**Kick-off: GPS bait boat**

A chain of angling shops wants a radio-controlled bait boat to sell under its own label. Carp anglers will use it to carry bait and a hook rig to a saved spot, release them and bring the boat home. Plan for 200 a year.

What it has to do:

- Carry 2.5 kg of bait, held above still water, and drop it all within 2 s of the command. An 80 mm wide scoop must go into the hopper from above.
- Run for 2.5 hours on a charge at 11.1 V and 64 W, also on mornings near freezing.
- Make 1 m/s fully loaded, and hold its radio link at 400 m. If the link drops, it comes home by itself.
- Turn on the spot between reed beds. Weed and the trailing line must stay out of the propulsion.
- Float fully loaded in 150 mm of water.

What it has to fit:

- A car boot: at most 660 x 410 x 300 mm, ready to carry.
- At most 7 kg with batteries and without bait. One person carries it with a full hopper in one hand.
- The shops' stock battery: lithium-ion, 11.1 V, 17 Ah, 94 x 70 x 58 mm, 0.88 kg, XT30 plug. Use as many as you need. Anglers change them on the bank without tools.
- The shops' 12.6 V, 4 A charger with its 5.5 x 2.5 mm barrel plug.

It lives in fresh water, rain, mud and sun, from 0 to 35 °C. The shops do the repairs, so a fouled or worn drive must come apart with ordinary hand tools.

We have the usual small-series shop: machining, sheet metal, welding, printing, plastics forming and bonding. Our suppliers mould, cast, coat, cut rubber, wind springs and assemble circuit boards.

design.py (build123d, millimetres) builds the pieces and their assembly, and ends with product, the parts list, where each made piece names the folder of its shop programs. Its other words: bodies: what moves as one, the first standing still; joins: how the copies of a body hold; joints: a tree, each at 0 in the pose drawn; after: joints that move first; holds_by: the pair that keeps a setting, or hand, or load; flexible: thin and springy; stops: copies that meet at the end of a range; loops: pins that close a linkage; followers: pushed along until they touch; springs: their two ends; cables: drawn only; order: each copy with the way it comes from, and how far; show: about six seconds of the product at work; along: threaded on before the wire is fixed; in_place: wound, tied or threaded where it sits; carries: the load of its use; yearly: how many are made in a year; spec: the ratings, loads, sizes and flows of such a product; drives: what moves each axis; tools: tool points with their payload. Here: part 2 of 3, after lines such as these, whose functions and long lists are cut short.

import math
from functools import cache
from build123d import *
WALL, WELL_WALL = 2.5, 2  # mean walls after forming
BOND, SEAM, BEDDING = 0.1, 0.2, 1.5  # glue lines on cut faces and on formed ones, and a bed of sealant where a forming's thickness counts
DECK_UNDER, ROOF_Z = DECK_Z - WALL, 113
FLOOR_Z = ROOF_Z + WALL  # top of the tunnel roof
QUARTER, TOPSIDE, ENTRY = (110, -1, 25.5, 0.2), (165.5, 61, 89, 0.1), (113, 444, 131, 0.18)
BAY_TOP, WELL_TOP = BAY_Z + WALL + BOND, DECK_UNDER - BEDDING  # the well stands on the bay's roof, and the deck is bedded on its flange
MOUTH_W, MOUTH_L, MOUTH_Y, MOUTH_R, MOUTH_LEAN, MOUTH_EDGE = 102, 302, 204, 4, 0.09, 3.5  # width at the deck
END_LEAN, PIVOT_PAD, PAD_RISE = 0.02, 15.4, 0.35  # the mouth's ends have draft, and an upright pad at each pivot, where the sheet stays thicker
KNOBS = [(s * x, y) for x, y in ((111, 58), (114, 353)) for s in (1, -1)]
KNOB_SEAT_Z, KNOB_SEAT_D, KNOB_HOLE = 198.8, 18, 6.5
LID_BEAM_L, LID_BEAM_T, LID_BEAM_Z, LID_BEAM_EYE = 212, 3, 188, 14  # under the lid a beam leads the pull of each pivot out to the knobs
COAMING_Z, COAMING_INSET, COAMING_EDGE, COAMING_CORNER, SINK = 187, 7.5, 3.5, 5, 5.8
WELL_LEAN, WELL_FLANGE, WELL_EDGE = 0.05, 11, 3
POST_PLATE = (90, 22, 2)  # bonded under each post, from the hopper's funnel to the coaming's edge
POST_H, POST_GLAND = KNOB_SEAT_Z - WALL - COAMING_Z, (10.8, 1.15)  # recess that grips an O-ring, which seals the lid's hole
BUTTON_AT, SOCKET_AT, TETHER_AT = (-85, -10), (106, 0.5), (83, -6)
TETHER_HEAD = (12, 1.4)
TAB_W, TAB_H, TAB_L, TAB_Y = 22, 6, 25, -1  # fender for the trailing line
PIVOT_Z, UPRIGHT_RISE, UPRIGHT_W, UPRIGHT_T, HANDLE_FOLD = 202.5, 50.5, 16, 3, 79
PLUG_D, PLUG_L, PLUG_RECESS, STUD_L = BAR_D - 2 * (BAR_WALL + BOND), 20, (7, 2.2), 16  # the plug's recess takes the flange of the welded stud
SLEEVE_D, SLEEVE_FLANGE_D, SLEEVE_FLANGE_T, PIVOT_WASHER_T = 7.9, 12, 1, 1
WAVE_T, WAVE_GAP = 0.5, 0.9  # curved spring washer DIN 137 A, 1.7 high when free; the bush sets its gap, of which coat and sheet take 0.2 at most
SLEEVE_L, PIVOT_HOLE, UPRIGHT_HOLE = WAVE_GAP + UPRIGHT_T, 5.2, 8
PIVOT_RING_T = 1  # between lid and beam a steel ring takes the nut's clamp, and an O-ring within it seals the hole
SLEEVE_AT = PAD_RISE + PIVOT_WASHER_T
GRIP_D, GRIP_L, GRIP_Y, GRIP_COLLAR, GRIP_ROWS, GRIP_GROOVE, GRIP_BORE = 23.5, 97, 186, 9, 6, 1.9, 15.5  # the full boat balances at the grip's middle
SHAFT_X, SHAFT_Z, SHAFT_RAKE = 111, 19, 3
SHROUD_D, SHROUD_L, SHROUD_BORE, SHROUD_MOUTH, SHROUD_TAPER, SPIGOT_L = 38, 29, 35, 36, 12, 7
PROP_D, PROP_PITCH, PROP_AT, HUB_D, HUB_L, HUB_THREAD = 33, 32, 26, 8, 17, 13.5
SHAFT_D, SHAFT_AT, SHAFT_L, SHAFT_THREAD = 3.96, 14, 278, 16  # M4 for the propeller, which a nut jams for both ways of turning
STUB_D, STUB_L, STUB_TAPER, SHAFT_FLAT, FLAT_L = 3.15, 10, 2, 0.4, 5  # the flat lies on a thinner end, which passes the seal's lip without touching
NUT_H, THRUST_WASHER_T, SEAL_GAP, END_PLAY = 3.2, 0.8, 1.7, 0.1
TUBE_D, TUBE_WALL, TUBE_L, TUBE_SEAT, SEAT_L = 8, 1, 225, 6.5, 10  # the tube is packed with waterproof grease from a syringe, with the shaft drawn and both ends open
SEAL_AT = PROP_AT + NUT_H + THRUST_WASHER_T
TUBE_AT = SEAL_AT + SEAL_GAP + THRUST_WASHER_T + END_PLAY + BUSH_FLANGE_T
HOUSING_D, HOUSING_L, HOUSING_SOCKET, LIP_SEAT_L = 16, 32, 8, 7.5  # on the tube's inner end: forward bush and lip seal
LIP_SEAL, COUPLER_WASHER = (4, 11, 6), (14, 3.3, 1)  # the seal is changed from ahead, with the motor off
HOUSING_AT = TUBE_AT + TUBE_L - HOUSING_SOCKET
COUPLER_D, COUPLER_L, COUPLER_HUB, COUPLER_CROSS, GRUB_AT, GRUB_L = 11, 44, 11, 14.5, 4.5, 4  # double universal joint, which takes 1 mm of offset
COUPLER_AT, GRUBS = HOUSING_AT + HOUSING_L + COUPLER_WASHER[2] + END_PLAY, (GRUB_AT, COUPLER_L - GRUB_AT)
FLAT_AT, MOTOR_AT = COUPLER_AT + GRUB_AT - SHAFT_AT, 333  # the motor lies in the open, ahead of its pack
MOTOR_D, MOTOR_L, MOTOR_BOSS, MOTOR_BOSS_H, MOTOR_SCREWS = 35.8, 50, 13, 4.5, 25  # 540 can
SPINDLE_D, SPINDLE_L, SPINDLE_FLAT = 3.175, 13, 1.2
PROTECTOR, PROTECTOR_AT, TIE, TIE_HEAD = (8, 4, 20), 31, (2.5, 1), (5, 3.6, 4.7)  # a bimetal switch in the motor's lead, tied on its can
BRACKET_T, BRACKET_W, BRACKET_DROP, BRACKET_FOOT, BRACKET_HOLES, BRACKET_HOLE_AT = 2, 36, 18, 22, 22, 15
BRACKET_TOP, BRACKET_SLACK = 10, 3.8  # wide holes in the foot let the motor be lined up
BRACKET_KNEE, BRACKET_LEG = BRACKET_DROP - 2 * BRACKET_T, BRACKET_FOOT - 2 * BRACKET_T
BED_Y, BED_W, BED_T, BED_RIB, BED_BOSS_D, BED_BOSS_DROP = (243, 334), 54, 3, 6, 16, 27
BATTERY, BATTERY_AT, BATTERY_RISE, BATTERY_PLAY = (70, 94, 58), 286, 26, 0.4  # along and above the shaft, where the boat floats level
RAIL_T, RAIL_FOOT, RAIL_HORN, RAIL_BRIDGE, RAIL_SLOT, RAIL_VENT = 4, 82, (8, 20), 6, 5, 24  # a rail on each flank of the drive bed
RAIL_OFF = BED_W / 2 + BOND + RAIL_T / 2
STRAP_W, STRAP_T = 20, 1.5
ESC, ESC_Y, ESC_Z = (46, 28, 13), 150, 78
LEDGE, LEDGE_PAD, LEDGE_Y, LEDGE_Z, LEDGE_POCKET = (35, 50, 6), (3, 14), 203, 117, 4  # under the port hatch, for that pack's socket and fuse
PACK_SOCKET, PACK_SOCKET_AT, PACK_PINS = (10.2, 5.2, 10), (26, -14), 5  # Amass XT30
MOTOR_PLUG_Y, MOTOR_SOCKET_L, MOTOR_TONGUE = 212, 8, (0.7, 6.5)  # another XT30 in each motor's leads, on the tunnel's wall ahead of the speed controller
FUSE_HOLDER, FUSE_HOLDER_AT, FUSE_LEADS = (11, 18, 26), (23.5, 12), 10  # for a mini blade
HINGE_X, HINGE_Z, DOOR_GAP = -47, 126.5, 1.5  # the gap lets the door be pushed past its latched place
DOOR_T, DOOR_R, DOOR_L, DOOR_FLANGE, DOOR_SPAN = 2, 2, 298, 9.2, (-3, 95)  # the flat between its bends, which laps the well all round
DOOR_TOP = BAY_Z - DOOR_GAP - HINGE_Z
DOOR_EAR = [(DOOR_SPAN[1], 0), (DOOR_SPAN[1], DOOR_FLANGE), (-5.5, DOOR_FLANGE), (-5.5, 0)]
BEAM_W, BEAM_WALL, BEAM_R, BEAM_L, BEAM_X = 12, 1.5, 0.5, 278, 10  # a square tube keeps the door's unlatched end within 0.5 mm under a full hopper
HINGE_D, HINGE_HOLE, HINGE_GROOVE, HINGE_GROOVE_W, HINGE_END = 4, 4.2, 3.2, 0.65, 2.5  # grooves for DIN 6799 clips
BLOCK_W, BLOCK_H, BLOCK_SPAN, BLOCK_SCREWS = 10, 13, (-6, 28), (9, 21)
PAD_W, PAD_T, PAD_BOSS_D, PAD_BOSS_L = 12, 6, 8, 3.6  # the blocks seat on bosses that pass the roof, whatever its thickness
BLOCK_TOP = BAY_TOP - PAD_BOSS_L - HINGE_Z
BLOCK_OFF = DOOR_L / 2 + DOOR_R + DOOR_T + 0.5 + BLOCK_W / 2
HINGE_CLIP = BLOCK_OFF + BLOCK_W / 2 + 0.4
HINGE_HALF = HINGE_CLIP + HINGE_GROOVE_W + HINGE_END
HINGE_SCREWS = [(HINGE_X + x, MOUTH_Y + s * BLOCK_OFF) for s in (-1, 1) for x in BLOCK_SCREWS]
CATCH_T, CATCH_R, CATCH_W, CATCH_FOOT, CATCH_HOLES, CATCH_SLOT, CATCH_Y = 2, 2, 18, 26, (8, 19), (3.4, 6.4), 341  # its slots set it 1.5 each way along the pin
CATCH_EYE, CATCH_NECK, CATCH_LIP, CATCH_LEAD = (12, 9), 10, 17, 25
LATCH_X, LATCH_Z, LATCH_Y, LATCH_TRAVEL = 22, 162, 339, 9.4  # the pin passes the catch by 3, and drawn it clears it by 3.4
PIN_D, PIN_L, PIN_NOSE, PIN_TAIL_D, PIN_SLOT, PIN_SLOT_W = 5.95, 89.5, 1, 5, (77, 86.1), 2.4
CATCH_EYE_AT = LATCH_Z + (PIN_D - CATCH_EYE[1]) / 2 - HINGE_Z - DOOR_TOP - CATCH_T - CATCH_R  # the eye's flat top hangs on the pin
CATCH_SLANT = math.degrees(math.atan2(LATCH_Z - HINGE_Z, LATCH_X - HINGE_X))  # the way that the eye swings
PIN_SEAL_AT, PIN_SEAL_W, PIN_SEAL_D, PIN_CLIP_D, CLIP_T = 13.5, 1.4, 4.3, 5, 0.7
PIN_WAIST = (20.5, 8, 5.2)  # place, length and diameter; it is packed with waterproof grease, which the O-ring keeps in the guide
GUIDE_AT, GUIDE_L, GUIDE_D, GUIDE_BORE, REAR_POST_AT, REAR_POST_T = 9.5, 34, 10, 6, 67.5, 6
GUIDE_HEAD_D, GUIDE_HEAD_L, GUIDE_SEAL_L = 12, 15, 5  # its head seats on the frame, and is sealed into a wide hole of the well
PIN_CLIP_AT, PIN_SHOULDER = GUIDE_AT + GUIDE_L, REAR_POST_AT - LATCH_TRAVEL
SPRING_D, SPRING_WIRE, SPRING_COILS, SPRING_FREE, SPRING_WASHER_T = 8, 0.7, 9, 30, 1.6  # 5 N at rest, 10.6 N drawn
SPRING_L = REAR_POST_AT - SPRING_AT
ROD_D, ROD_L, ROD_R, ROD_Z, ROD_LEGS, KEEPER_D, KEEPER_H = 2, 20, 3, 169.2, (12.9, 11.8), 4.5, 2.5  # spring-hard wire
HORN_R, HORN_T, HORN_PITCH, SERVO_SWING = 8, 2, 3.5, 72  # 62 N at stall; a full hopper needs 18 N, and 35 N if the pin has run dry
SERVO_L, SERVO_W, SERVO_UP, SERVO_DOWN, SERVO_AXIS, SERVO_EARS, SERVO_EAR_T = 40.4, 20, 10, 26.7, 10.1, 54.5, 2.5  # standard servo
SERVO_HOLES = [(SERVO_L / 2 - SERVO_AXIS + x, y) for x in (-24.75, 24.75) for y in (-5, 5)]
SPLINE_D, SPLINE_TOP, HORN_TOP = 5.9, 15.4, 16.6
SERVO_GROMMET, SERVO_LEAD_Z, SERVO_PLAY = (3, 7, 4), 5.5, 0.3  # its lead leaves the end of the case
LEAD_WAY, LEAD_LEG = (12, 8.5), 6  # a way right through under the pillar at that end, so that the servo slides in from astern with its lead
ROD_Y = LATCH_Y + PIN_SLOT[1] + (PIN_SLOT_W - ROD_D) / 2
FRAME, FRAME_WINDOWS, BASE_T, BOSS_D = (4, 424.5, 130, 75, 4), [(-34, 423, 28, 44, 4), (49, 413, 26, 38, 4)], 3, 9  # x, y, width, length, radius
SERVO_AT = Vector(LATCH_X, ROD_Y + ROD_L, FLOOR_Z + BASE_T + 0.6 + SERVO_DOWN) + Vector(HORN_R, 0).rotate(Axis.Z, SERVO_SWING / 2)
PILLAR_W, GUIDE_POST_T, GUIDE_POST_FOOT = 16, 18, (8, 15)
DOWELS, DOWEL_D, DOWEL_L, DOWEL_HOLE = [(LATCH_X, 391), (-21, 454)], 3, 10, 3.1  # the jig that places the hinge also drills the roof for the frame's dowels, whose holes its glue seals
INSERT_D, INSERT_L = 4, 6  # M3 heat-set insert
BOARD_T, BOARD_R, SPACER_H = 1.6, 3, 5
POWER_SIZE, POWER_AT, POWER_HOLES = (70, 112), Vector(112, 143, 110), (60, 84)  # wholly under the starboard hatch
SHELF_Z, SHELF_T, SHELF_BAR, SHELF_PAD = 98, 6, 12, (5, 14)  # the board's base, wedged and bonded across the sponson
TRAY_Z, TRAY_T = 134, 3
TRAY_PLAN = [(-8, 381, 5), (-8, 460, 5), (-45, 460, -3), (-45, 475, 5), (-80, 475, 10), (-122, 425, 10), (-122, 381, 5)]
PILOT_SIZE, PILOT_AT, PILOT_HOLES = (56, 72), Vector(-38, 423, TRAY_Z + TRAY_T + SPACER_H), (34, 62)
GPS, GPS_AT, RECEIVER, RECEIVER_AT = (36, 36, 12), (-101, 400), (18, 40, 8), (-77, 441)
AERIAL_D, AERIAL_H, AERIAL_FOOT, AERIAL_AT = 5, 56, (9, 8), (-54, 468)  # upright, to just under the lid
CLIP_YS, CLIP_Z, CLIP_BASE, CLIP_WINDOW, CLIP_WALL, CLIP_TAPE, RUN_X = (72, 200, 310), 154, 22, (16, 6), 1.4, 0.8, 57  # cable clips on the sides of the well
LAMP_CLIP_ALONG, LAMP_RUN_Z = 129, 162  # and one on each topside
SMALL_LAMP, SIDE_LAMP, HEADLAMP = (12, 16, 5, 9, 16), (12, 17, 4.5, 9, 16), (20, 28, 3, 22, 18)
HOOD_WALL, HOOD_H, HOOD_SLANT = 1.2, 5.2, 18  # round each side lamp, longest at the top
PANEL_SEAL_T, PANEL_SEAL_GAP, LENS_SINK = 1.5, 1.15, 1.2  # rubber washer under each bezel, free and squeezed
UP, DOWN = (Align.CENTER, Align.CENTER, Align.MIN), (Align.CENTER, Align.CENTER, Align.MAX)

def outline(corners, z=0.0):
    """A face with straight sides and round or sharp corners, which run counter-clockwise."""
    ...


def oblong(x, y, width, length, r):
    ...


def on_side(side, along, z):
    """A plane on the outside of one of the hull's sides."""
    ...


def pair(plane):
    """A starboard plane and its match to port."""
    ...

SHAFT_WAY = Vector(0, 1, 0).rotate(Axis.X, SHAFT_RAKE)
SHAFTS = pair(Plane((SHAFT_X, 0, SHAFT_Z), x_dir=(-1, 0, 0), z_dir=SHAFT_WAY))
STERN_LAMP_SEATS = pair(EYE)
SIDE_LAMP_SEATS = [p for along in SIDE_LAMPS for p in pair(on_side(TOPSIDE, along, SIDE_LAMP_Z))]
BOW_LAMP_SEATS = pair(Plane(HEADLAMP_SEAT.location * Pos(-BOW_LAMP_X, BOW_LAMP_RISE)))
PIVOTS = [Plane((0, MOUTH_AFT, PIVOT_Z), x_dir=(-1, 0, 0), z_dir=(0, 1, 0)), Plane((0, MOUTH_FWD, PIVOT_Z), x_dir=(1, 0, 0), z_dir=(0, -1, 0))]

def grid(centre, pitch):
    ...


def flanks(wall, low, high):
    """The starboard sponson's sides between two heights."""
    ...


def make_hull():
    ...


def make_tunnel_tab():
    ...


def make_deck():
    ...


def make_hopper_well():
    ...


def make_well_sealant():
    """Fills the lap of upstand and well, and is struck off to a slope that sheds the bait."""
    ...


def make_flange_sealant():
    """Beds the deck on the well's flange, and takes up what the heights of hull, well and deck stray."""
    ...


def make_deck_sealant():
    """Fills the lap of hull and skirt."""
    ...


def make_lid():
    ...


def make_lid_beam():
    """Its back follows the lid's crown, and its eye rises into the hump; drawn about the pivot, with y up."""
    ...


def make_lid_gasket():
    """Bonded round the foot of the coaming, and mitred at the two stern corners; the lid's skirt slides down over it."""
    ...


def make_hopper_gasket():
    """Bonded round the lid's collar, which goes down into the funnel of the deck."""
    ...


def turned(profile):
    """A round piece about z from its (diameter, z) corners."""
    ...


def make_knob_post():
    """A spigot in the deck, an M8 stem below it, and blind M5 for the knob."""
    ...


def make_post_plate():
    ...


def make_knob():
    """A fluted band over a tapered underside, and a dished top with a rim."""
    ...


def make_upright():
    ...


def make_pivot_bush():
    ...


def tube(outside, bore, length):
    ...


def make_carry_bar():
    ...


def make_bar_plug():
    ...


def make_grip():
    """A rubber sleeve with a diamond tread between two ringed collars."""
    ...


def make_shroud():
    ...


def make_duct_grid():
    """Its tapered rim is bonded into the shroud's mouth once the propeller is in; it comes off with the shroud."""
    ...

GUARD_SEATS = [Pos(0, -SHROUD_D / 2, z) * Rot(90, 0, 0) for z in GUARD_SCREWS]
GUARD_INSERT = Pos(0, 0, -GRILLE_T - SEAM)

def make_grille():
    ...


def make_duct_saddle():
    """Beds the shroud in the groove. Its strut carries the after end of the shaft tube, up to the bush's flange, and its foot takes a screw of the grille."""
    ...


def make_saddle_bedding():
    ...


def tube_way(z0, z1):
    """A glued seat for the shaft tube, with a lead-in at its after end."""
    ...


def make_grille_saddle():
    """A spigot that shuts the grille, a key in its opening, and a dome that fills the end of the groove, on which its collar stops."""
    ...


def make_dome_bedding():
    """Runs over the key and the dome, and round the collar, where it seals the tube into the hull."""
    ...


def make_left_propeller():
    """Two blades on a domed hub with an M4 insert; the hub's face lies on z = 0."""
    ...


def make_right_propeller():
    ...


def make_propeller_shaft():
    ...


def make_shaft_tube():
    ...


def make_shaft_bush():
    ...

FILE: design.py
def make_seal_housing():
    """From astern: a socket for the tube, a room for grease, the bush's seat, and the lip seal's."""
    socket, seat, floor = TUBE_D + BOND, LIP_SEAL[1], HOUSING_L - LIP_SEAT_L
    return turned([(socket, 0.4), (socket + 0.8, 0), (HOUSING_D, 0), (HOUSING_D, HOUSING_L - 0.5), (HOUSING_D - 1, HOUSING_L), (seat + 0.8, HOUSING_L), (seat, HOUSING_L - 0.4),
                   (seat, floor), (TUBE_SEAT, floor), (TUBE_SEAT, HOUSING_SOCKET), (socket, HOUSING_SOCKET)])


def make_tube_seal():
    """Rotary shaft seal with a sprung lip, which faces astern."""
    bore, outside, wide = LIP_SEAL
    return turned([(bore - 0.3, 1.5), (bore + 1, 0.5), (bore + 2.4, 0.5), (bore + 2.4, wide - 1.4), (outside - 1.6, wide - 1.4), (outside - 1.6, 0),
                   (outside - 0.6, 0), (outside + 0.1, 0.6), (outside + 0.1, wide), (bore + 1, wide), (bore + 1, wide - 2)])


def make_coupler():
    """Two hubs and a link, joined by two crosses; it is drawn straight and in one piece."""
    gap = 2 * (COUPLER_CROSS - COUPLER_HUB)
    with BuildPart() as coupler:
        Cylinder(COUPLER_D / 2, COUPLER_L, align=UP)
        for z, way in ((COUPLER_CROSS, 1), (COUPLER_L - COUPLER_CROSS, -1)):
            with Locations((0, 0, z)):
                with GridLocations(COUPLER_D, COUPLER_D, 2, 2):  # room between the forks
                    Box(COUPLER_D - 4, COUPLER_D - 4, gap, mode=Mode.SUBTRACT)
                with Locations(*[(s * COUPLER_D / 2, 0, way * (gap / 2 - 0.6)) for s in (1, -1)], *[(0, s * COUPLER_D / 2, way * (0.6 - gap / 2)) for s in (1, -1)]):
                    Box(6, 6, 1.2, mode=Mode.SUBTRACT)
        with Locations(Pos(0, 0, COUPLER_L), Rot(180, 0, 0)):
            CounterSinkHole(SPINDLE_D / 2, SPINDLE_D / 2 + 0.3, COUPLER_HUB - 1.5, 90)
        with Locations(*[Location((0, 0, z), (-90, 0, 0)) for z in GRUBS]):
            Cylinder(1.5, COUPLER_D, align=UP, mode=Mode.SUBTRACT)
    return coupler.part


def fold(edge, width, t, r, angle):
    """A bend that starts at a sheet's edge (x along it, y outward, on the underside), and the plane of the flange after it."""
    axis = Axis(edge.from_local_coords((0, 0, t + r if angle > 0 else -r)), edge.x_dir * math.copysign(1, angle))
    section = edge * Pos(0, 0, t / 2) * Rot(90, 0, 0) * Face.make_rect(width, t)
    return Solid.revolve(section, abs(angle), axis), Plane(Face.make_rect(1, 1, edge).rotate(axis, abs(angle)).center(), x_dir=edge.x_dir,
                                                           z_dir=edge.z_dir.rotate(Axis((0, 0, 0), axis.direction), abs(angle)))


def make_motor_bracket():
    """The motor bolts to z = 0; the foot points aft, along +z."""
    knee, foot = fold(Plane((0, -BRACKET_KNEE, 0), x_dir=(-1, 0, 0)), BRACKET_W, BRACKET_T, BRACKET_T, 90)
    with BuildPart() as bracket:
        with BuildSketch() as plate:
            Polygon((-BRACKET_W / 2, -BRACKET_KNEE), (BRACKET_W / 2, -BRACKET_KNEE), (BRACKET_W / 2, BRACKET_TOP), (-BRACKET_W / 2, BRACKET_TOP), align=None)
            fillet(plate.vertices().group_by(Axis.Y)[-1], 5)
            Circle(MOTOR_BOSS / 2 + 0.1, mode=Mode.SUBTRACT)
            with GridLocations(MOTOR_SCREWS, 0, 2, 1):
                Circle(1.7, mode=Mode.SUBTRACT)
        extrude(amount=BRACKET_T)
        add(knee)
        with BuildSketch(foot):
            Rectangle(BRACKET_W, BRACKET_LEG, align=(Align.CENTER, Align.MIN))
            with Locations(*[(s * BRACKET_HOLES / 2, BRACKET_HOLE_AT - 2 * BRACKET_T) for s in (1, -1)]):
                Circle(BRACKET_SLACK / 2, mode=Mode.SUBTRACT)
        extrude(amount=BRACKET_T)
    return bracket.part


BED_SHAFT = Plane((0, 0, SHAFT_Z - WALL - SEAM), x_dir=(-1, 0, 0), z_dir=SHAFT_WAY)
BED_SCREWS = [Pos(s * BRACKET_HOLES / 2, -BRACKET_DROP, MOTOR_AT - BRACKET_HOLE_AT) * Rot(-90, 0, 0) for s in (1, -1)]


def make_drive_bed():
    """Hangs on the shaft tube, against the seal housing, while its bedding on the floor sets; so it brings the motor bracket in line."""
    with BuildPart() as bed:
        with Locations((0, BED_Y[1], 0)):
            Box(BRACKET_W, BRACKET_FOOT + 2, 30, align=(Align.CENTER, Align.MAX, Align.MIN))
            Box(BED_RIB, BED_Y[1] - BED_Y[0] - 2, 30, align=(Align.CENTER, Align.MAX, Align.MIN))
            split(bisect_by=Plane(BED_SHAFT.from_local_coords((0, -BRACKET_DROP, 0)), z_dir=-BED_SHAFT.y_dir))
            Box(BED_W, BED_Y[1] - BED_Y[0], BED_T, align=(Align.CENTER, Align.MAX, Align.MIN))
        with BuildSketch(BED_SHAFT.offset(BED_Y[0])):
            Circle(BED_BOSS_D / 2)
            Polygon((-BED_BOSS_D, -BED_BOSS_DROP), (BED_BOSS_D, -BED_BOSS_DROP), (BED_BOSS_D / 2 - 1, 3), (1 - BED_BOSS_D / 2, 3), align=None)
        extrude(amount=HOUSING_AT - BOND - BED_Y[0])
        add(BED_SHAFT * tube_way(BED_Y[0], HOUSING_AT), mode=Mode.SUBTRACT)
        with Locations(*[BED_SHAFT.location * screw for screw in BED_SCREWS]):
            Hole(INSERT_D / 2, INSERT_L + 2)
    return bed.part


def make_motor():
    with BuildPart() as motor:
        Cylinder(MOTOR_D / 2, MOTOR_L - 7, align=DOWN)
        fillet(motor.faces().sort_by(Axis.Z)[-1].edges(), 0.9)
        with Locations((0, 0, 7 - MOTOR_L)):
            Cylinder(MOTOR_D / 2 - 0.5, 7, align=DOWN)  # brush cap
        Cylinder(MOTOR_BOSS / 2, MOTOR_BOSS_H, align=UP)
        Cylinder(SPINDLE_D / 2 + 0.02, 2 * MOTOR_BOSS_H + 2, mode=Mode.SUBTRACT)
        with Locations((0, 0, -MOTOR_L)):
            Cylinder(MOTOR_BOSS / 2, 3, align=DOWN)
            with GridLocations(24, 0, 2, 1):
                Box(0.4, 3.6, 6, align=DOWN)  # terminals
        with GridLocations(MOTOR_SCREWS, 0, 2, 1):
            Cylinder(1.5, 9, mode=Mode.SUBTRACT)
        with Locations((0, MOTOR_D / 2, -12), (0, -MOTOR_D / 2, -12)):
            Box(12.5, 4, 12, mode=Mode.SUBTRACT)  # cooling windows
    return motor.part


def make_motor_spindle():
    with BuildPart() as spindle:
        with Locations((0, 0, SPINDLE_L)):
            Cylinder(SPINDLE_D / 2, SPINDLE_L + MOTOR_BOSS_H + 0.9, align=DOWN)
            with Locations((0, SPINDLE_FLAT + 1, 0)):
                Box(4, 2, 7, align=DOWN, mode=Mode.SUBTRACT)
    return spindle.part


def make_motor_protector():
    with BuildPart() as case:
        with Locations((0, MOTOR_D / 2)):
            Box(*PROTECTOR, align=(Align.CENTER, Align.MIN, Align.CENTER))
        fillet(case.edges().filter_by(Axis.Y), 1)
    return case.part


def make_motor_tie():
    """Drawn tight round can and protector, with its tail cut off."""
    r, corner, (wide, thick) = MOTOR_D / 2, Vector(PROTECTOR[0] / 2, MOTOR_D / 2 + PROTECTOR[1]), TIE
    touch = (corner.normalized() * r).rotate(Axis.Z, -math.degrees(math.acos(r / corner.length)))
    with BuildPart() as tie:
        with BuildSketch():
            with BuildLine():
                Polyline(touch, corner, (-corner.X, corner.Y), (-touch.X, touch.Y))
                ThreePointArc((-touch.X, touch.Y), (0, -r), touch)
            inside = make_face()
            offset(amount=thick)
            add(inside, mode=Mode.SUBTRACT)
        extrude(amount=wide / 2, both=True)
        with Locations((0, corner.Y)):
            Box(*TIE_HEAD, align=(Align.CENTER, Align.MIN, Align.CENTER))
    return tie.part


# ---- Batteries and units

def make_battery_rail():
    """Stands on the floor beside the coupler; the pack lies between its horns, and the strap passes its slot. Drawn with x toward the bow, y up."""
    shaft = Pos(0, SHAFT_Z) * Rot(0, 0, SHAFT_RAKE)
    seat, inner, (wide, high) = shaft * Pos(BATTERY_AT, BATTERY_RISE), BATTERY[1] / 2 + BATTERY_PLAY, RAIL_HORN
    horn = [(inner + wide, -2 * RAIL_BRIDGE), (inner + wide, high), (inner + 2, high), (inner, high - 4), (inner, 0)]
    with BuildPart() as rail:
        with BuildSketch():
            Polygon((BED_Y[0], WALL + BOND), (BED_Y[0] + RAIL_FOOT, WALL + BOND), *[(seat * Pos(x, y)).position for x, y in horn + [(-x, y) for x, y in horn[::-1]]], align=None)
            with Locations(seat * Pos(0, -RAIL_BRIDGE - RAIL_SLOT / 2)):
                SlotCenterToCenter(STRAP_W, RAIL_SLOT, mode=Mode.SUBTRACT)
            with Locations(shaft * Pos(BATTERY_AT, -RAIL_BRIDGE)):
                Circle(RAIL_VENT / 2, mode=Mode.SUBTRACT)
        extrude(amount=RAIL_T)
    return rail.part


def cased(size, corner, edge):
    with BuildPart() as case:
        Box(*size, align=UP)
        fillet(case.edges().filter_by(Axis.Z), corner)
        fillet(case.faces().sort_by(Axis.Z)[-1].edges(), edge)
    return case.part


def make_battery():
    """Fifteen 18650 cells, 3 in series and 5 in parallel, with their protection board, in a sleeve."""
    with BuildPart() as pack:
        Box(*BATTERY, align=UP)
        fillet(pack.edges().filter_by(Axis.X), 9)
    return pack.part


def make_battery_strap():
    width, _, height = BATTERY
    half = [(RAIL_OFF + RAIL_T / 2, -RAIL_BRIDGE), (width / 2, 0), (width / 2, height)]
    with BuildPart() as strap:
        with BuildSketch(Plane.XZ):
            inside = Polygon(*half, *[(-x, z) for x, z in half[::-1]], align=None)
            offset(amount=STRAP_T)
            add(inside, mode=Mode.SUBTRACT)
        extrude(amount=STRAP_W / 2, both=True)
    return strap.part


def make_socket_ledge():
    """Its pad is bonded to the tunnel's wall, on x = 0. Socket and fuse holder seat in pockets of its shelf, on z = 0, and their leads pass below."""
    (out, long, thick), (pad, high) = LEDGE, LEDGE_PAD
    with BuildPart() as ledge:
        with BuildSketch(Plane.XZ):
            Polygon((0, -thick), (out, -thick), (out, 0), (pad + high, 0), (pad, high), (0, high), align=None)
        extrude(amount=long / 2, both=True)
        with Locations((pad, 0)):  # leaves a gusset at each end
            Box(out, long - 2 * pad, high, align=(Align.MIN, Align.CENTER, Align.MIN), mode=Mode.SUBTRACT)
        for at, (x, y, _) in ((PACK_SOCKET_AT, PACK_SOCKET), (FUSE_HOLDER_AT, FUSE_HOLDER)):
            with Locations(at):
                Box(x + 2 * SEAM, y + 2 * SEAM, LEDGE_POCKET, align=DOWN, mode=Mode.SUBTRACT)
                Box(x - 1.4, y - 1.4, thick, align=DOWN, mode=Mode.SUBTRACT)
    return ledge.part


def make_pack_socket():
    """A keyed shroud round two pins, which end in solder cups."""
    wide, thick, high = PACK_SOCKET
    with BuildPart() as socket:
        for wall, floor, mode in ((0, 0, Mode.ADD), (0.6, 3, Mode.SUBTRACT)):
            with BuildSketch(Plane.XY.offset(floor)) as section:
                Rectangle(wide - 2 * wall, thick - 2 * wall)
                chamfer(section.vertices().group_by(Axis.X)[-1], 1)
            extrude(amount=high - floor, mode=mode)
        with Locations((-PACK_PINS / 2, 0, -3), (PACK_PINS / 2, 0, -3)):
            Cylinder(1, high + 2, align=UP)
    return socket.part


def make_motor_socket():
    """The speed controller's half, on whose tongue the motor's plug is pushed; the plug's mouth lies on z = 0."""
    wide, thick, _ = PACK_SOCKET
    with BuildPart() as socket:
        for wall, floor, high in ((0, -MOTOR_SOCKET_L, MOTOR_SOCKET_L), (MOTOR_TONGUE[0], 0, MOTOR_TONGUE[1])):
            with BuildSketch(Plane.XY.offset(floor)) as section:
                Rectangle(wide - 2 * wall, thick - 2 * wall)
                chamfer(section.vertices().group_by(Axis.X)[0], 1)
            extrude(amount=high)
        with Locations((-PACK_PINS / 2, 0, 0.5), (PACK_PINS / 2, 0, 0.5)):
            Cylinder(1.1, MOTOR_TONGUE[1], align=UP, mode=Mode.SUBTRACT)
        with Locations((-PACK_PINS / 2, 0, -MOTOR_SOCKET_L), (PACK_PINS / 2, 0, -MOTOR_SOCKET_L)):
            Cylinder(1, 3, align=DOWN)
    return socket.part


def make_fuse_holder():
    with BuildPart() as holder:
        add(cased(FUSE_HOLDER, 2, 1))
        with Locations((0, 0, FUSE_HOLDER[2] / 2)):  # skirt of its cap
            add(cased((FUSE_HOLDER[0] + 2, FUSE_HOLDER[1] + 2, 4), 3, 0.6))
    return holder.part


def make_speed_controller():
    with BuildPart() as unit:
        add(cased(ESC, 3, 1))
        with Locations((0, 0, ESC[2])):
            with GridLocations(0, 3.6, 1, 6):
                Box(28, 1.4, 5, align=UP)  # cooling fins
    return unit.part


def make_cable_clip():
    high, deep = CLIP_WINDOW
    with BuildPart() as clip:
        add(cased((CLIP_BASE, CLIP_BASE, CLIP_WALL), 2, 0.5))
        Box(8, high + 2 * CLIP_WALL, deep + 2 * CLIP_WALL, align=UP)
        with Locations((0, 0, CLIP_WALL)):
            Box(8, high, deep, align=UP, mode=Mode.SUBTRACT)
    return clip.part


def make_clip_pad():
    with BuildPart() as pad:
        with BuildSketch():
            RectangleRounded(CLIP_BASE, CLIP_BASE, 2)
        extrude(amount=CLIP_TAPE)
    return pad.part


def make_gps_module():
    return cased(GPS, 8, 3)


def make_receiver():
    return cased(RECEIVER, 2, 1)


def make_aerial():
    """A sleeve dipole on a foot, whose spigot is bonded in the tray."""
    foot, high = AERIAL_FOOT
    return turned([(0, -TRAY_T), (AERIAL_D - 0.6, -TRAY_T), (AERIAL_D, 0.3 - TRAY_T), (AERIAL_D, 0), (foot, 0), (foot, high), (AERIAL_D, high + 2),
                   (AERIAL_D, AERIAL_H - 1), (AERIAL_D - 2, AERIAL_H), (0, AERIAL_H)])


def board(size, holes):
    with BuildPart() as laminate:
        with BuildSketch():
            RectangleRounded(*size, BOARD_R)
            with GridLocations(*holes, 2, 2):
                Circle(1.6, mode=Mode.SUBTRACT)
        extrude(amount=BOARD_T)
    return laminate.part


def make_power_board():
    return board(POWER_SIZE, POWER_HOLES)


def make_autopilot_board():
    return board(PILOT_SIZE, PILOT_HOLES)


def make_tray():
    with BuildPart() as tray:
        with BuildSketch():
            add(outline(TRAY_PLAN))
            with Locations(*grid(PILOT_AT, PILOT_HOLES)):
                Circle(1.7, mode=Mode.SUBTRACT)
            with Locations(AERIAL_AT):
                Circle(AERIAL_D / 2 + BOND, mode=Mode.SUBTRACT)
        extrude(amount=TRAY_T)
    return tray.part


def make_power_base():
    """Two bars across the sponson, with a pad against each wall, two stringers, and four pillars for the board; its underside lies on z = 0."""
    pillars, high = grid(POWER_AT, POWER_HOLES), POWER_AT.Z - SHELF_Z
    with BuildPart() as base:
        with Locations((POWER_AT.X, POWER_AT.Y)):
            with GridLocations(0, POWER_HOLES[1], 1, 2):
                Box(2 * POWER_SIZE[0], SHELF_BAR, SHELF_PAD[1], align=UP)
        add(Pos(0, 0, -SHELF_Z) * flanks(WALL + SEAM, SHELF_Z - 1, SHELF_Z + 2 * SHELF_PAD[1]), mode=Mode.INTERSECT)
        add(Pos(0, 0, -SHELF_Z) * flanks(WALL + SHELF_PAD[0], SHELF_Z + SHELF_T, SHELF_Z + 2 * SHELF_PAD[1]), mode=Mode.SUBTRACT)
        with Locations((POWER_AT.X, POWER_AT.Y)):
            with GridLocations(POWER_HOLES[0], 0, 2, 1):
                Box(SHELF_T, POWER_HOLES[1], SHELF_T, align=UP)
        with Locations(*pillars):
            Cylinder(BOSS_D / 2, high, align=UP)
        with Locations(*[(x, y, high) for x, y in pillars]):
            Hole(INSERT_D / 2, INSERT_L + 2)
    return base.part


# ---- Door and latch

DOOR_CATCH_HOLES = [(LATCH_X - HINGE_X, CATCH_Y - MOUTH_Y - y) for y in CATCH_HOLES]


def make_door():
    """The hinge is the y axis."""
    (x0, x1), under = DOOR_SPAN, DOOR_TOP - DOOR_T
    with BuildPart() as door:
        with BuildSketch(Plane.XY.offset(under)):
            Polygon((x0, -DOOR_L / 2), (x1, -DOOR_L / 2), (x1, DOOR_L / 2), (x0, DOOR_L / 2), align=None)
            with Locations(*DOOR_CATCH_HOLES):
                Circle(1.7, mode=Mode.SUBTRACT)
        extrude(amount=DOOR_T)
        bend, flange = fold(Plane((x1, 0, under), x_dir=(0, -1, 0)), DOOR_L, DOOR_T, DOOR_R, -90)
        add(bend)
        with BuildSketch(flange):
            Rectangle(DOOR_L, DOOR_FLANGE, align=(Align.CENTER, Align.MIN))
        extrude(amount=DOOR_T)
        for s in (1, -1):
            bend, flange = fold(Plane(((x0 + x1) / 2, s * DOOR_L / 2, under), x_dir=(s, 0, 0)), x1 - x0, DOOR_T, DOOR_R, -90)
            add(bend)
            with BuildSketch(flange):
                Polygon([(s * (x - (x0 + x1) / 2), y) for x, y in DOOR_EAR[::s]], align=None)
            extrude(amount=DOOR_T)
        Cylinder(HINGE_HOLE / 2, 2 * DOOR_L, rotation=(90, 0, 0), mode=Mode.SUBTRACT)
    return door.part


def make_door_beam():
    with BuildPart() as beam:
        with BuildSketch():
            RectangleRounded(BEAM_W, BEAM_W, BEAM_R)
            Rectangle(BEAM_W - 2 * BEAM_WALL, BEAM_W - 2 * BEAM_WALL, mode=Mode.SUBTRACT)
        extrude(amount=BEAM_L / 2, both=True)
    return beam.part


CATCH_TONGUE = Pos(0, CATCH_EYE_AT) * Rot(0, 0, CATCH_SLANT)


def catch_upright(tongue):
    """The corners of the upright from its foot; at the eye it turns off into a tongue of this length."""
    half, mitre = CATCH_W / 2, CATCH_W / 2 * math.tan(math.radians(CATCH_SLANT / 2))
    return [Vector(half, 0), Vector(half, CATCH_EYE_AT + mitre), *[(CATCH_TONGUE * Pos(x, tongue)).position for x in (half, -half)],
            Vector(-half, CATCH_EYE_AT - mitre), Vector(-half, 0)]

def make_door_catch():
    """A foot on the door, an upright with an eye, and a lip that lies along the eye's swing and pushes the pin back as the door is shut."""
    knee, upright = fold(Plane.XY, CATCH_W, CATCH_T, CATCH_R, 90)
    bend, lip = fold(Plane(upright.location * CATCH_TONGUE * Pos(0, CATCH_NECK)), CATCH_W, CATCH_T, CATCH_R, CATCH_LEAD)
    with BuildPart() as catch:
        with BuildSketch():
            Rectangle(CATCH_W, CATCH_FOOT, align=(Align.CENTER, Align.MAX))
            with Locations(*[(0, -y) for y in CATCH_HOLES]):
                SlotOverall(*CATCH_SLOT[::-1], rotation=90, mode=Mode.SUBTRACT)
        extrude(amount=CATCH_T)
        add(knee)
        with BuildSketch(upright):
            Polygon(*catch_upright(CATCH_NECK), align=None)
            with Locations((0, CATCH_EYE_AT)):
                SlotOverall(*CATCH_EYE, mode=Mode.SUBTRACT)
        extrude(amount=CATCH_T)
        add(bend)
        with BuildSketch(lip):
            Rectangle(CATCH_W, CATCH_LIP, align=(Align.CENTER, Align.MIN))
        extrude(amount=CATCH_T)
    return catch.part


def make_hinge_block():
    with BuildPart() as block:
        with Locations((BLOCK_SPAN[0], 0, BLOCK_TOP)):
            Box(BLOCK_SPAN[1] - BLOCK_SPAN[0], BLOCK_W, BLOCK_H, align=(Align.MIN, Align.CENTER, Align.MAX))
        Cylinder(HINGE_HOLE / 2, BLOCK_W, rotation=(90, 0, 0), mode=Mode.SUBTRACT)
        with Locations(*[(x, 0) for x in BLOCK_SCREWS]):
            Hole(1.7)
    return block.part


def make_hinge_pad():
    """Bonded on the roof, on z = 0, which its two bosses pass; their inserts are blind, so that no water passes the screws."""
    with BuildPart() as pad:
        with BuildSketch():
            SlotCenterPoint((sum(BLOCK_SCREWS) / 2, 0), (BLOCK_SCREWS[0], 0), PAD_W)
        extrude(amount=PAD_T)
        with Locations(*[(x, 0, -PAD_BOSS_L) for x in BLOCK_SCREWS]):
            Cylinder(PAD_BOSS_D / 2, PAD_BOSS_L, align=UP)
            chamfer(pad.edges().group_by(Axis.Z)[0], 0.4)
            Cylinder(INSERT_D / 2, INSERT_L + 2, align=UP, mode=Mode.SUBTRACT)
    return pad.part


def make_hinge_pin():
    end = [(HINGE_D, HINGE_CLIP), (HINGE_GROOVE, HINGE_CLIP), (HINGE_GROOVE, HINGE_CLIP + HINGE_GROOVE_W), (HINGE_D, HINGE_CLIP + HINGE_GROOVE_W),
           (HINGE_D, HINGE_HALF - 0.4), (HINGE_D - 0.8, HINGE_HALF), (0, HINGE_HALF)]
    return turned([(d, -z) for d, z in end[::-1]] + end)


def make_latch_pin():
    grooves = [(PIN_SEAL_AT, PIN_SEAL_W, PIN_SEAL_D), PIN_WAIST, (PIN_CLIP_AT - 0.05, CLIP_T + 0.05, PIN_CLIP_D)]
    with BuildPart() as pin:
        add(turned([(0, 0), (PIN_D - 2 * PIN_NOSE, 0), (PIN_D, PIN_NOSE), *[p for z, w, d in grooves for p in ((PIN_D, z), (d, z), (d, z + w), (PIN_D, z + w))],
                    (PIN_D, PIN_SHOULDER), (PIN_TAIL_D, PIN_SHOULDER), (PIN_TAIL_D, PIN_L - 0.5), (PIN_TAIL_D - 1, PIN_L), (0, PIN_L)]))
        with BuildSketch(Plane.XZ):
            SlotCenterPoint((0, sum(PIN_SLOT) / 2), (0, PIN_SLOT[1]), PIN_SLOT_W)
        extrude(amount=PIN_D, both=True, mode=Mode.SUBTRACT)
    return pin.part


def make_latch_guide():
    return turned([(GUIDE_BORE + 1, 0), (GUIDE_HEAD_D - 1, 0), (GUIDE_HEAD_D, 0.5), (GUIDE_HEAD_D, GUIDE_HEAD_L), (GUIDE_D, GUIDE_HEAD_L), (GUIDE_D, GUIDE_L - 0.5),
                   (GUIDE_D - 1, GUIDE_L), (GUIDE_BORE, GUIDE_L), (GUIDE_BORE, 0.5)])


def make_latch_spring():
    return tube(SPRING_D, SPRING_D - 2 * SPRING_WIRE, SPRING_L)


def make_pull_rod():
    with BuildPart() as rod:
        with BuildLine():
            FilletPolyline((0, 0, -ROD_LEGS[0]), (0, 0, 0), (0, ROD_L, 0), (0, ROD_L, -ROD_LEGS[1]), radius=ROD_R)
        with BuildSketch(Plane.XY.offset(-ROD_LEGS[0])):
            Circle(ROD_D / 2)
        sweep()
    return rod.part


def make_rod_keeper():
    return tube(KEEPER_D, ROD_D - 0.2, KEEPER_H)


SERVO_SCREWS = [(SERVO_AT.X + x, SERVO_AT.Y + y) for x, y in SERVO_HOLES]


def make_latch_frame():
    """Carries the latch's two guides, the servo, and the tray of the autopilot; its underside lies on z = 0, and its first post leans out over the door's bay."""
    axis, ears, pillars = LATCH_Z - FLOOR_Z, SERVO_AT.Z - FLOOR_Z, grid(PILOT_AT, PILOT_HOLES)
    edge, nose, rear = FRAME[1] - FRAME[3] / 2, LATCH_Y + GUIDE_AT + GUIDE_HEAD_L, LATCH_Y + REAR_POST_AT
    face, web, (foot, knee) = nose + GUIDE_POST_T, axis - 10, GUIDE_POST_FOOT
    near, far, (way, high) = SERVO_AT.X - SERVO_AXIS - SERVO_PLAY, SERVO_AT.X - SERVO_AXIS + SERVO_L + SERVO_PLAY, LEAD_WAY
    with BuildPart() as frame:
        with BuildSketch():
            add(outline(oblong(*FRAME)))
            add([outline(oblong(*window)) for window in FRAME_WINDOWS], mode=Mode.SUBTRACT)
        extrude(amount=BASE_T)
        with Locations(*pillars):
            Cylinder(BOSS_D / 2, TRAY_Z - FLOOR_Z, align=UP)
        with Locations(*[(x, y, TRAY_Z - FLOOR_Z) for x, y in pillars]):
            Hole(INSERT_D / 2, INSERT_L + 2)
        with BuildSketch(Plane.YZ.offset(LATCH_X)):
            Polygon((edge, 0), (edge + foot, 0), (edge + foot, web), (face, web), (face, axis), (nose, axis), (nose, knee + edge - nose), (edge, knee), align=None)
            with Locations((rear, 0)):
                Rectangle(REAR_POST_T, axis, align=(Align.MIN, Align.MIN))
        extrude(amount=PILLAR_W / 2, both=True)
        with Locations((LATCH_X, edge, 0)):
            Box(4, rear - edge, web, align=(Align.CENTER, Align.MIN, Align.MIN))  # web between the posts
        for y, thick, bore in ((nose, GUIDE_POST_T, GUIDE_D + 2 * BOND), (rear, REAR_POST_T, PIN_TAIL_D + 0.3)):
            with Locations(Pos(LATCH_X, y, axis) * Rot(-90, 0, 0)):
                Cylinder(PILLAR_W / 2, thick, align=UP)
                Cylinder(bore / 2, thick, align=UP, mode=Mode.SUBTRACT)
        with BuildSketch(Plane.XZ.offset(-SERVO_AT.Y)):  # the servo's pillars; the near one bridges the way for its lead
            Polygon((near - way - LEAD_LEG, 0), (near - way, 0), (near - way, BASE_T + high), (near, BASE_T + high + way), (near, ears), (near - way - LEAD_LEG, ears), align=None)
            with Locations((far, 0)):
                Rectangle(BOSS_D, ears, align=(Align.MIN, Align.MIN))
        extrude(amount=SERVO_W / 2, both=True)
        with Locations(*[(x, y, ears) for x, y in SERVO_SCREWS]):
            Hole(INSERT_D / 2, INSERT_L + 1)
        with Locations(*DOWELS):
            Cylinder(DOWEL_HOLE / 2, DOWEL_L - WALL, align=UP, mode=Mode.SUBTRACT)
    return frame.part


def make_servo():
    mid = SERVO_L / 2 - SERVO_AXIS
    with BuildPart() as case:
        with Locations((mid, 0, SERVO_UP)):
            Box(SERVO_L, SERVO_W, SERVO_UP + SERVO_DOWN, align=DOWN)
        fillet(case.edges().filter_by(Axis.Z), 1)
        with Locations((-SERVO_AXIS, 0, SERVO_LEAD_Z - SERVO_DOWN)):
            Box(*SERVO_GROMMET, align=(Align.MAX, Align.CENTER, Align.CENTER))
        with BuildSketch():
            with Locations((mid, 0)):
                RectangleRounded(SERVO_EARS + 1.5, SERVO_W, 1.6)
            with Locations(*SERVO_HOLES):
                Circle(2.2, mode=Mode.SUBTRACT)
        extrude(amount=SERVO_EAR_T)
        with Locations((0, 0, SERVO_UP)):
            Cylinder(6.5, 1.6, align=UP)
            with Locations((8, 0, 0)):
                Cylinder(5, 1.6, align=UP)
            Cylinder(SPLINE_D / 2 + 0.05, 4, mode=Mode.SUBTRACT)
    return case.part


def make_servo_output():
    with BuildPart() as output:
        with Locations((0, 0, SPLINE_TOP)):
            Cylinder(SPLINE_D / 2, SPLINE_TOP - SERVO_UP + 1.9, align=DOWN)  # 25-tooth spline
    return output.part


def make_servo_horn():
    with BuildPart() as horn:
        with BuildSketch(Plane.XY.offset(HORN_TOP)):
            SlotCenterPoint((-(HORN_R + HORN_PITCH) / 2, 0), (0, 0), 5.5)
            with Locations((-HORN_R, 0), (-HORN_R - HORN_PITCH, 0)):
                Circle(ROD_D / 2 + 0.05, mode=Mode.SUBTRACT)
        extrude(amount=-HORN_T)
        with Locations((0, 0, HORN_TOP)):
            Cylinder(SPLINE_D / 2 + 1.2, 4.5, align=DOWN)
            Cylinder(2.7, 1.5, align=UP)  # head of its screw
        with Locations((0, 0, SPLINE_TOP)):
            Cylinder(SPLINE_D / 2, 4, align=DOWN, mode=Mode.SUBTRACT)
    return horn.part


# ---- Lamps and deck fittings; the panel's face lies on z = 0

def lamp_body(barrel, bezel, height, lens, length):
    return turned([(0, -length), (barrel - 1, -length), (barrel, 0.5 - length), (barrel, PANEL_SEAL_GAP), (bezel, PANEL_SEAL_GAP), (bezel, PANEL_SEAL_GAP + 0.5),
                   (lens + 2.5, height), (lens, height), (lens, height - LENS_SINK), (0, height - LENS_SINK)])


def lamp_lens(barrel, bezel, height, lens, length):
    with BuildPart() as dome:
        with Locations((0, 0, height - LENS_SINK)):
            Cylinder(lens / 2, LENS_SINK + 1.8, align=UP)
        fillet(dome.edges().group_by(Axis.Z)[-1], 1.7)
    return dome.part


def make_chrome_lamp():
    return lamp_body(*SMALL_LAMP)


def make_chrome_lamp_lens():
    return lamp_lens(*SMALL_LAMP)


def make_side_lamp():
    with BuildPart() as lamp:
        with Locations((0, 0, PANEL_SEAL_GAP)):
            add(tube(SIDE_LAMP[1], SIDE_LAMP[1] - 2 * HOOD_WALL, 2 * HOOD_H))
        split(bisect_by=Plane(Pos(0, 0, HOOD_H) * Rot(HOOD_SLANT, 0, 0)), keep=Keep.BOTTOM)
        add(lamp_body(*SIDE_LAMP))
    return lamp.part


def make_side_lamp_lens():
    return lamp_lens(*SIDE_LAMP)


def make_headlamp():
    return lamp_body(*HEADLAMP)


def make_headlamp_lens():
    return lamp_lens(*HEADLAMP)


def make_main_button():
    """A latching button under a low rubber dome."""
    with BuildPart() as button:
        with BuildSketch(Plane.XZ):
            with BuildLine():
                Polyline((0, 3.5), (0, -17), (6, -17), (6, PANEL_SEAL_GAP), (8.5, PANEL_SEAL_GAP), (8.5, 0), (14, 0), (14, 1))
                RadiusArc((14, 1), (0, 3.5), -42)
            make_face()
        revolve(axis=Axis.Z)
    return button.part


def make_charge_socket():
    """Takes the 5.5 x 2.5 barrel plug."""
    return turned([(0, -16), (10, -16), (10, PANEL_SEAL_GAP), (11.8, PANEL_SEAL_GAP), (11.8, 5.3), (6.3, 5.3), (6.3, -4), (2.45, -4), (2.45, 4), (0, 4)])


TETHER = Vector(TETHER_AT) - Vector(SOCKET_AT)


def make_socket_cap():
    """A rubber cap with a raised rim; its tether runs along +x to an eye on the deck."""
    with BuildPart() as cap:
        add(turned([(11.4, 1.4), (13.2, 1.4), (13.2, 5.3), (14.4, 5.3), (14.4, 6.5), (12.6, 6.5), (12, 6), (0, 6), (0, 5.3), (11.4, 5.3)]))
        with Locations((-7.8, 0, 5.3)):
            Box(2.4, 4, 1.2, align=UP)  # finger tab
        with BuildSketch(Plane.XZ):
            with BuildLine():
                upper = Spline((6.5, 6.5), (10.5, 8), (14, 5), (17.5, 1.2), tangents=((1, 0.4), (1, -0.3)))
                lower = Spline((6.5, 5.4), (10.3, 6.8), (13, 4.4), (17, 0), tangents=((1, 0.4), (1, -0.3)))
                Line(upper @ 0, lower @ 0)
                Polyline(upper @ 1, (19, 1), (19, 0), lower @ 1)
            make_face()
        extrude(amount=1.4, both=True)
        with Locations((TETHER.length, 0, 0)):
            Cylinder(7, 1.4, align=UP)
            Hole(1.9)
    return cap.part


# ---- Standard parts

def screw(d, length, head, height, socket, domed=False):
    with BuildPart() as piece:
        add(turned([(0, -length), (d * 0.77, -length), (d, d * 0.12 - length), (d, 0), (head, 0),
                    *([(head, height * 0.15), (head * 0.9, height * 0.4), (head * 0.68, height * 0.78), (head * 0.42, height)] if domed else [(head, height * 0.9), (head * 0.91, height)]),
                    (0, height)]))
        with BuildSketch(Plane.XY.offset(height)):
            RegularPolygon(socket / 2, 6, major_radius=False)
        extrude(amount=-height * 0.55, mode=Mode.SUBTRACT)
    return piece.part


def make_cap_screw(length):
    return screw(3, length, 5.5, 3, 2.5)  # ISO 4762 M3


def make_button_screw(length):
    return screw(3, length, 5.7, 1.65, 2, True)  # ISO 7380 M3


def make_pivot_screw():
    return screw(5, 25, 9.5, 2.75, 3, True)  # ISO 7380 M5


def make_tether_screw():
    return screw(4, 10, *TETHER_HEAD, 2.5)


def make_dowel():
    return turned([(0, 0), (DOWEL_D - 0.6, 0), (DOWEL_D, 0.3), (DOWEL_D, DOWEL_L - 0.3), (DOWEL_D - 0.6, DOWEL_L), (0, DOWEL_L)])  # ISO 2338


def make_grub_screw():
    with BuildPart() as grub:
        add(turned([(0, -GRUB_L), (2.3, -GRUB_L), (3, 0.36 - GRUB_L), (3, 0), (0, 0)]))
        with BuildSketch():
            RegularPolygon(0.75, 6, major_radius=False)
        extrude(amount=-1.2, mode=Mode.SUBTRACT)
    return grub.part


def make_nut(d, flats, height, collar=0.0):
    with BuildPart() as nut:
        with BuildSketch():
            RegularPolygon(flats / 2, 6, major_radius=False)
        extrude(amount=height)
        if collar:
            Cylinder(flats * 0.46, height + collar, align=UP)
        Hole(d / 2)
    return nut.part


def make_pivot_nut():
    """DIN 6926 M5"""
    with BuildPart() as nut:
        add(make_nut(5, 8, 5.3, 1.8))
        add(turned([(5, 0), (11.8, 0), (11.8, 1), (8, 1.8), (5, 1.8)]))
    return nut.part


def make_e_clip(groove, outside, t):
    with BuildPart() as clip:
        with BuildSketch():
            Circle(outside / 2)
            Circle(groove / 2, mode=Mode.SUBTRACT)
            Polygon((0, -groove * 0.42), (outside, -groove * 0.42), (outside, groove * 0.42), (0, groove * 0.42), align=None, mode=Mode.SUBTRACT)
        extrude(amount=t)
    return clip.part


def make_o_ring(bore, cord):
    with BuildPart() as ring:
        Torus((bore + cord) / 2, cord / 2)
    return ring.part


def make_insert():
    with BuildPart() as insert:
        Cylinder(INSERT_D / 2, INSERT_L, align=DOWN)
        Hole(1.5)
    return insert.part


def make_stud():
    return turned([(0, 0), (6.5, 0), (6.5, 1), (5, 1), (5, STUD_L - 0.6), (3.8, STUD_L), (0, STUD_L)])  # ISO 13918 PT M5


# ---- Places of the copies

OVER, SQUEEZED = Rot(0, 180, 0), Pos(0, 0, (PANEL_SEAL_GAP - PANEL_SEAL_T) / 2)
SIDES = (1, -1)  # starboard, port
DOOR_AT, CATCH_AT = Pos(HINGE_X, MOUTH_Y, HINGE_Z), Pos(LATCH_X, CATCH_Y, HINGE_Z + DOOR_TOP)
HORN_AT = Pos(SERVO_AT) * Rot(0, 0, SERVO_SWING / 2)
BATTERY_SEATS = [shaft.location * Pos(0, BATTERY_RISE, BATTERY_AT) * Rot(-90, 0, 180) for shaft in SHAFTS]
BAR_AT = PIVOTS[0].location * Pos(0, UPRIGHT_RISE, SLEEVE_AT + SLEEVE_L)
LAMP_SEATS = STERN_LAMP_SEATS + SIDE_LAMP_SEATS + BOW_LAMP_SEATS
WELL_SIDE = (MOUTH_W / 2 + WELL_WALL * math.hypot(1, WELL_LEAN) - (WELL_TOP - ROOF_Z) * WELL_LEAN, 0, 90, WELL_LEAN)
CLIP_SEATS = [*(seat for y in CLIP_YS for seat in pair(on_side(WELL_SIDE, y, CLIP_Z))), *pair(on_side(TOPSIDE, LAMP_CLIP_ALONG, LAMP_RUN_Z).offset(-WALL).reverse())]
KEEPERS = [(ROD_Y, ROD_Z - ROD_LEGS[0] + 0.3), (ROD_Y + ROD_L, ROD_Z - ROD_LEGS[1] + 0.3)]
GRUB_SEATS = [Pos(0, flat + GRUB_L, z) * Rot(-90, 0, 0) for flat, z in zip((STUB_D / 2 - SHAFT_FLAT, SPINDLE_FLAT), GRUBS)]
BUSH_SEATS = [Pos(0, 0, TUBE_AT), Pos(0, 0, HOUSING_AT + HOUSING_L - LIP_SEAT_L) * OVER]


def on_shafts(along, *places):
    return [shaft.offset(along).location * place for shaft in SHAFTS for place in places or [Pos()]]


def on_pivots(along, place=Pos()):
    return [pivot.offset(along).location * place for pivot in PIVOTS]


def at_height(points, z, place=Pos()):
    return [Pos(x, y, z) * place for x, y in points]


if __name__ == "__main__":
    knob_post, knob, post_plate, post_nut, post_seal = make_knob_post(), make_knob(), make_post_plate(), make_nut(8, 13, 4), make_o_ring(8, 1.5)
    upright, pivot_bush, bar_plug, stud, pivot_seal = make_upright(), make_pivot_bush(), make_bar_plug(), make_stud(), make_o_ring(5, 1.2)
    pivot_screw, pivot_washer, pivot_nut, wave_washer = make_pivot_screw(), tube(15, 5.3, PIVOT_WASHER_T), make_pivot_nut(), tube(16, 8.4, WAVE_T)
    shroud, grille, duct_saddle, grille_saddle = make_shroud(), make_grille(), make_duct_saddle(), make_grille_saddle()
    shaft, shaft_tube, shaft_bush, coupler, grub_screw = make_propeller_shaft(), make_shaft_tube(), make_shaft_bush(), make_coupler(), make_grub_screw()
    propeller_nut, thrust_washer, shaft_seal, tube_seal = make_nut(4, 7, NUT_H), tube(9, 4.3, THRUST_WASHER_T), make_o_ring(4, 2), make_tube_seal()
    housing, coupler_washer, saddle_bedding, dome_bedding = make_seal_housing(), tube(*COUPLER_WASHER), make_saddle_bedding(), make_dome_bedding()
    protector, motor_tie, lid_beam, dowel = make_motor_protector(), make_motor_tie(), make_lid_beam(), make_dowel()
    motor, spindle, bracket, bed = make_motor(), make_motor_spindle(), make_motor_bracket(), make_drive_bed()
    rail, battery, strap, controller = make_battery_rail(), make_battery(), make_battery_strap(), make_speed_controller()
    hinge_block, hinge_pad, hinge_clip, keeper = make_hinge_block(), make_hinge_pad(), make_e_clip(HINGE_GROOVE, 7, 0.6), make_rod_keeper()
    chrome_lamp, chrome_lens, side_lamp, side_lens = make_chrome_lamp(), make_chrome_lamp_lens(), make_side_lamp(), make_side_lamp_lens()
    m3x5, m3x8, m3x16 = (make_cap_screw(length) for length in (5, 8, 16))
    button_m3x6, button_m3x10, button_m3x20 = (make_button_screw(length) for length in (6, 10, 20))
    lock_nut, washer, insert = make_nut(3, 5.5, 2.4, 1.6), tube(7, 3.2, 0.5), make_insert()
    panel_nut, spacer, cable_clip, clip_pad = make_nut(12, 14, 2), tube(6, 3.2, SPACER_H), make_cable_clip(), make_clip_pad()
    panel_seal, pivot_ring = tube(15.5, 11.7, PANEL_SEAL_T), tube(14, 8, PIVOT_RING_T)
    duct_grid, motor_socket, motor_plug = make_duct_grid(), make_motor_socket(), make_pack_socket()
    assembly = Compound(children=[
        Pos() * make_hull(),  # Hull-1
        Pos(0, TAB_Y, ROOF_Z - BOND) * make_tunnel_tab(),  # Tunnel tab-1
        Pos() * make_hopper_well(),  # Hopper well-1
        Pos() * make_well_sealant(),  # Well sealant-1
        Pos() * make_flange_sealant(),  # Flange sealant-1
        Pos() * make_deck(),  # Deck-1
        Pos() * make_deck_sealant(),  # Deck sealant-1
        Pos() * make_lid_gasket(),  # Lid gasket-1
        Pos() * make_hopper_gasket(),  # Hopper gasket-1
        Pos() * make_lid(),  # Lid-1
        *[place * lid_beam for place in on_pivots(-WALL - PIVOT_RING_T, OVER)],  # Lid beam
        *[place * knob_post for place in at_height(KNOBS, COAMING_Z)],  # Knob post
        *[place * post_plate for place in at_height(KNOBS, COAMING_Z - WALL, OVER)],  # Post plate
        *[place * post_nut for place in at_height(KNOBS, COAMING_Z - WALL - POST_PLATE[2], OVER)],  # Post nut
        *[place * post_seal for place in at_height(KNOBS, COAMING_Z + POST_H - POST_GLAND[1] / 2)],  # Post seal
        *[place * knob for place in at_height(KNOBS, KNOB_SEAT_Z)],  # Knob

        *[place * upright for place in on_pivots(SLEEVE_AT + WAVE_GAP)],  # Upright
        *[place * stud for place in on_pivots(SLEEVE_AT + SLEEVE_L, Pos(0, UPRIGHT_RISE))],  # Bar stud
        *[place * bar_plug for place in on_pivots(SLEEVE_AT + SLEEVE_L, Pos(0, UPRIGHT_RISE))],  # Bar plug
        BAR_AT * make_carry_bar(),  # Carry bar-1
        BAR_AT * Pos(0, 0, GRIP_Y - BAR_AT.position.Y) * make_grip(),  # Grip-1
        *[place * pivot_bush for place in on_pivots(SLEEVE_AT)],  # Pivot bush
        *[place * wave_washer for place in on_pivots(SLEEVE_AT + WAVE_GAP - WAVE_T)],  # Wave washer
        *[place * pivot_washer for place in on_pivots(PAD_RISE)],  # Pivot washer
        *[place * pivot_ring for place in on_pivots(-WALL, OVER)],  # Pivot ring
        *[place * pivot_seal for place in on_pivots(-WALL - PIVOT_RING_T / 2)],  # Pivot seal
        *[place * pivot_screw for place in on_pivots(SLEEVE_AT + SLEEVE_L + SLEEVE_FLANGE_T)],  # Pivot screw
        *[place * pivot_nut for place in on_pivots(-WALL - PIVOT_RING_T - LID_BEAM_T, OVER)],  # Pivot nut

        *[place * duct_saddle for place in on_shafts(0)],  # Duct saddle
        *[place * grille_saddle for place in on_shafts(0)],  # Grille saddle
        *[place * saddle_bedding for place in on_shafts(0)],  # Saddle bedding
        *[place * dome_bedding for place in on_shafts(0)],  # Dome bedding
        *[place * shroud for place in on_shafts(0)],  # Shroud
        *[place * duct_grid for place in on_shafts(0)],  # Duct grid
        *[place * grille for place in on_shafts(SHROUD_L)],  # Grille
        *[place * GUARD_INSERT * insert for place in on_shafts(0, *GUARD_SEATS)],  # Grille insert
        *[place * button_m3x6 for place in on_shafts(0, *GUARD_SEATS)],  # Grille screw
        *[place * shaft_tube for place in on_shafts(TUBE_AT)],  # Shaft tube
        *[place * shaft_bush for place in on_shafts(0, *BUSH_SEATS)],  # Shaft bush
        *[place * housing for place in on_shafts(HOUSING_AT)],  # Seal housing
        *[place * tube_seal for place in on_shafts(HOUSING_AT + HOUSING_L - LIP_SEAL[2])],  # Tube seal
        *[place * coupler_washer for place in on_shafts(HOUSING_AT + HOUSING_L)],  # Coupler washer
        *[place * shaft for place in on_shafts(SHAFT_AT)],  # Propeller shaft
        on_shafts(PROP_AT)[0] * make_right_propeller(),  # Right propeller-1
        on_shafts(PROP_AT)[1] * make_left_propeller(),  # Left propeller-1
        *[place * propeller_nut for place in on_shafts(PROP_AT)],  # Propeller nut
        *[place * thrust_washer for place in on_shafts(SEAL_AT, OVER, Pos(0, 0, SEAL_GAP))],  # Thrust washer
        *[place * shaft_seal for place in on_shafts(SEAL_AT + SEAL_GAP / 2)],  # Shaft seal
        *[place * coupler for place in on_shafts(COUPLER_AT)],  # Coupler
        *[place * grub_screw for place in on_shafts(COUPLER_AT, *GRUB_SEATS)],  # Grub screw
        *[Pos(s * SHAFT_X, 0, WALL + SEAM) * bed for s in SIDES],  # Drive bed
        *[place * insert for place in on_shafts(0, *BED_SCREWS)],  # Bed insert
        *[place * Pos(0, 0, BRACKET_T) * m3x8 for place in on_shafts(0, *BED_SCREWS)],  # Bed screw
        *[place * bracket for place in on_shafts(MOTOR_AT, OVER)],  # Motor bracket
        *[place * motor for place in on_shafts(MOTOR_AT, OVER)],  # Motor
        *[place * spindle for place in on_shafts(MOTOR_AT, OVER)],  # Motor spindle
        *[place * m3x5 for place in on_shafts(MOTOR_AT - BRACKET_T, *[Pos(s * MOTOR_SCREWS / 2, 0) * OVER for s in SIDES])],  # Motor screw
        *[place * protector for place in on_shafts(MOTOR_AT + PROTECTOR_AT)],  # Motor protector
        *[place * motor_tie for place in on_shafts(MOTOR_AT + PROTECTOR_AT)],  # Motor tie

        DOOR_AT * make_door(),  # Door-1
        DOOR_AT * Pos(BEAM_X, 0, DOOR_TOP - DOOR_T - BEAM_W / 2) * Rot(90, 0, 0) * make_door_beam(),  # Door beam-1

        CATCH_AT * make_door_catch(),  # Door catch-1
        *[DOOR_AT * place * button_m3x10 for place in at_height(DOOR_CATCH_HOLES, DOOR_TOP - DOOR_T, OVER)],  # Catch screw
        *[DOOR_AT * place * washer for place in at_height(DOOR_CATCH_HOLES, DOOR_TOP + CATCH_T)],  # Catch washer
        *[DOOR_AT * place * lock_nut for place in at_height(DOOR_CATCH_HOLES, DOOR_TOP + CATCH_T + 0.5)],  # Catch nut
        *[DOOR_AT * Pos(0, -s * BLOCK_OFF) * hinge_block for s in SIDES],  # Hinge block
        *[Pos(HINGE_X, MOUTH_Y - s * BLOCK_OFF, BAY_TOP) * hinge_pad for s in SIDES],  # Hinge pad
        *[place * button_m3x20 for place in at_height(HINGE_SCREWS, HINGE_Z + BLOCK_TOP - BLOCK_H, OVER)],  # Hinge screw
        *[place * insert for place in at_height(HINGE_SCREWS, HINGE_Z + BLOCK_TOP, OVER)],  # Hinge insert
        DOOR_AT * Rot(90, 0, 0) * make_hinge_pin(),  # Hinge pin-1
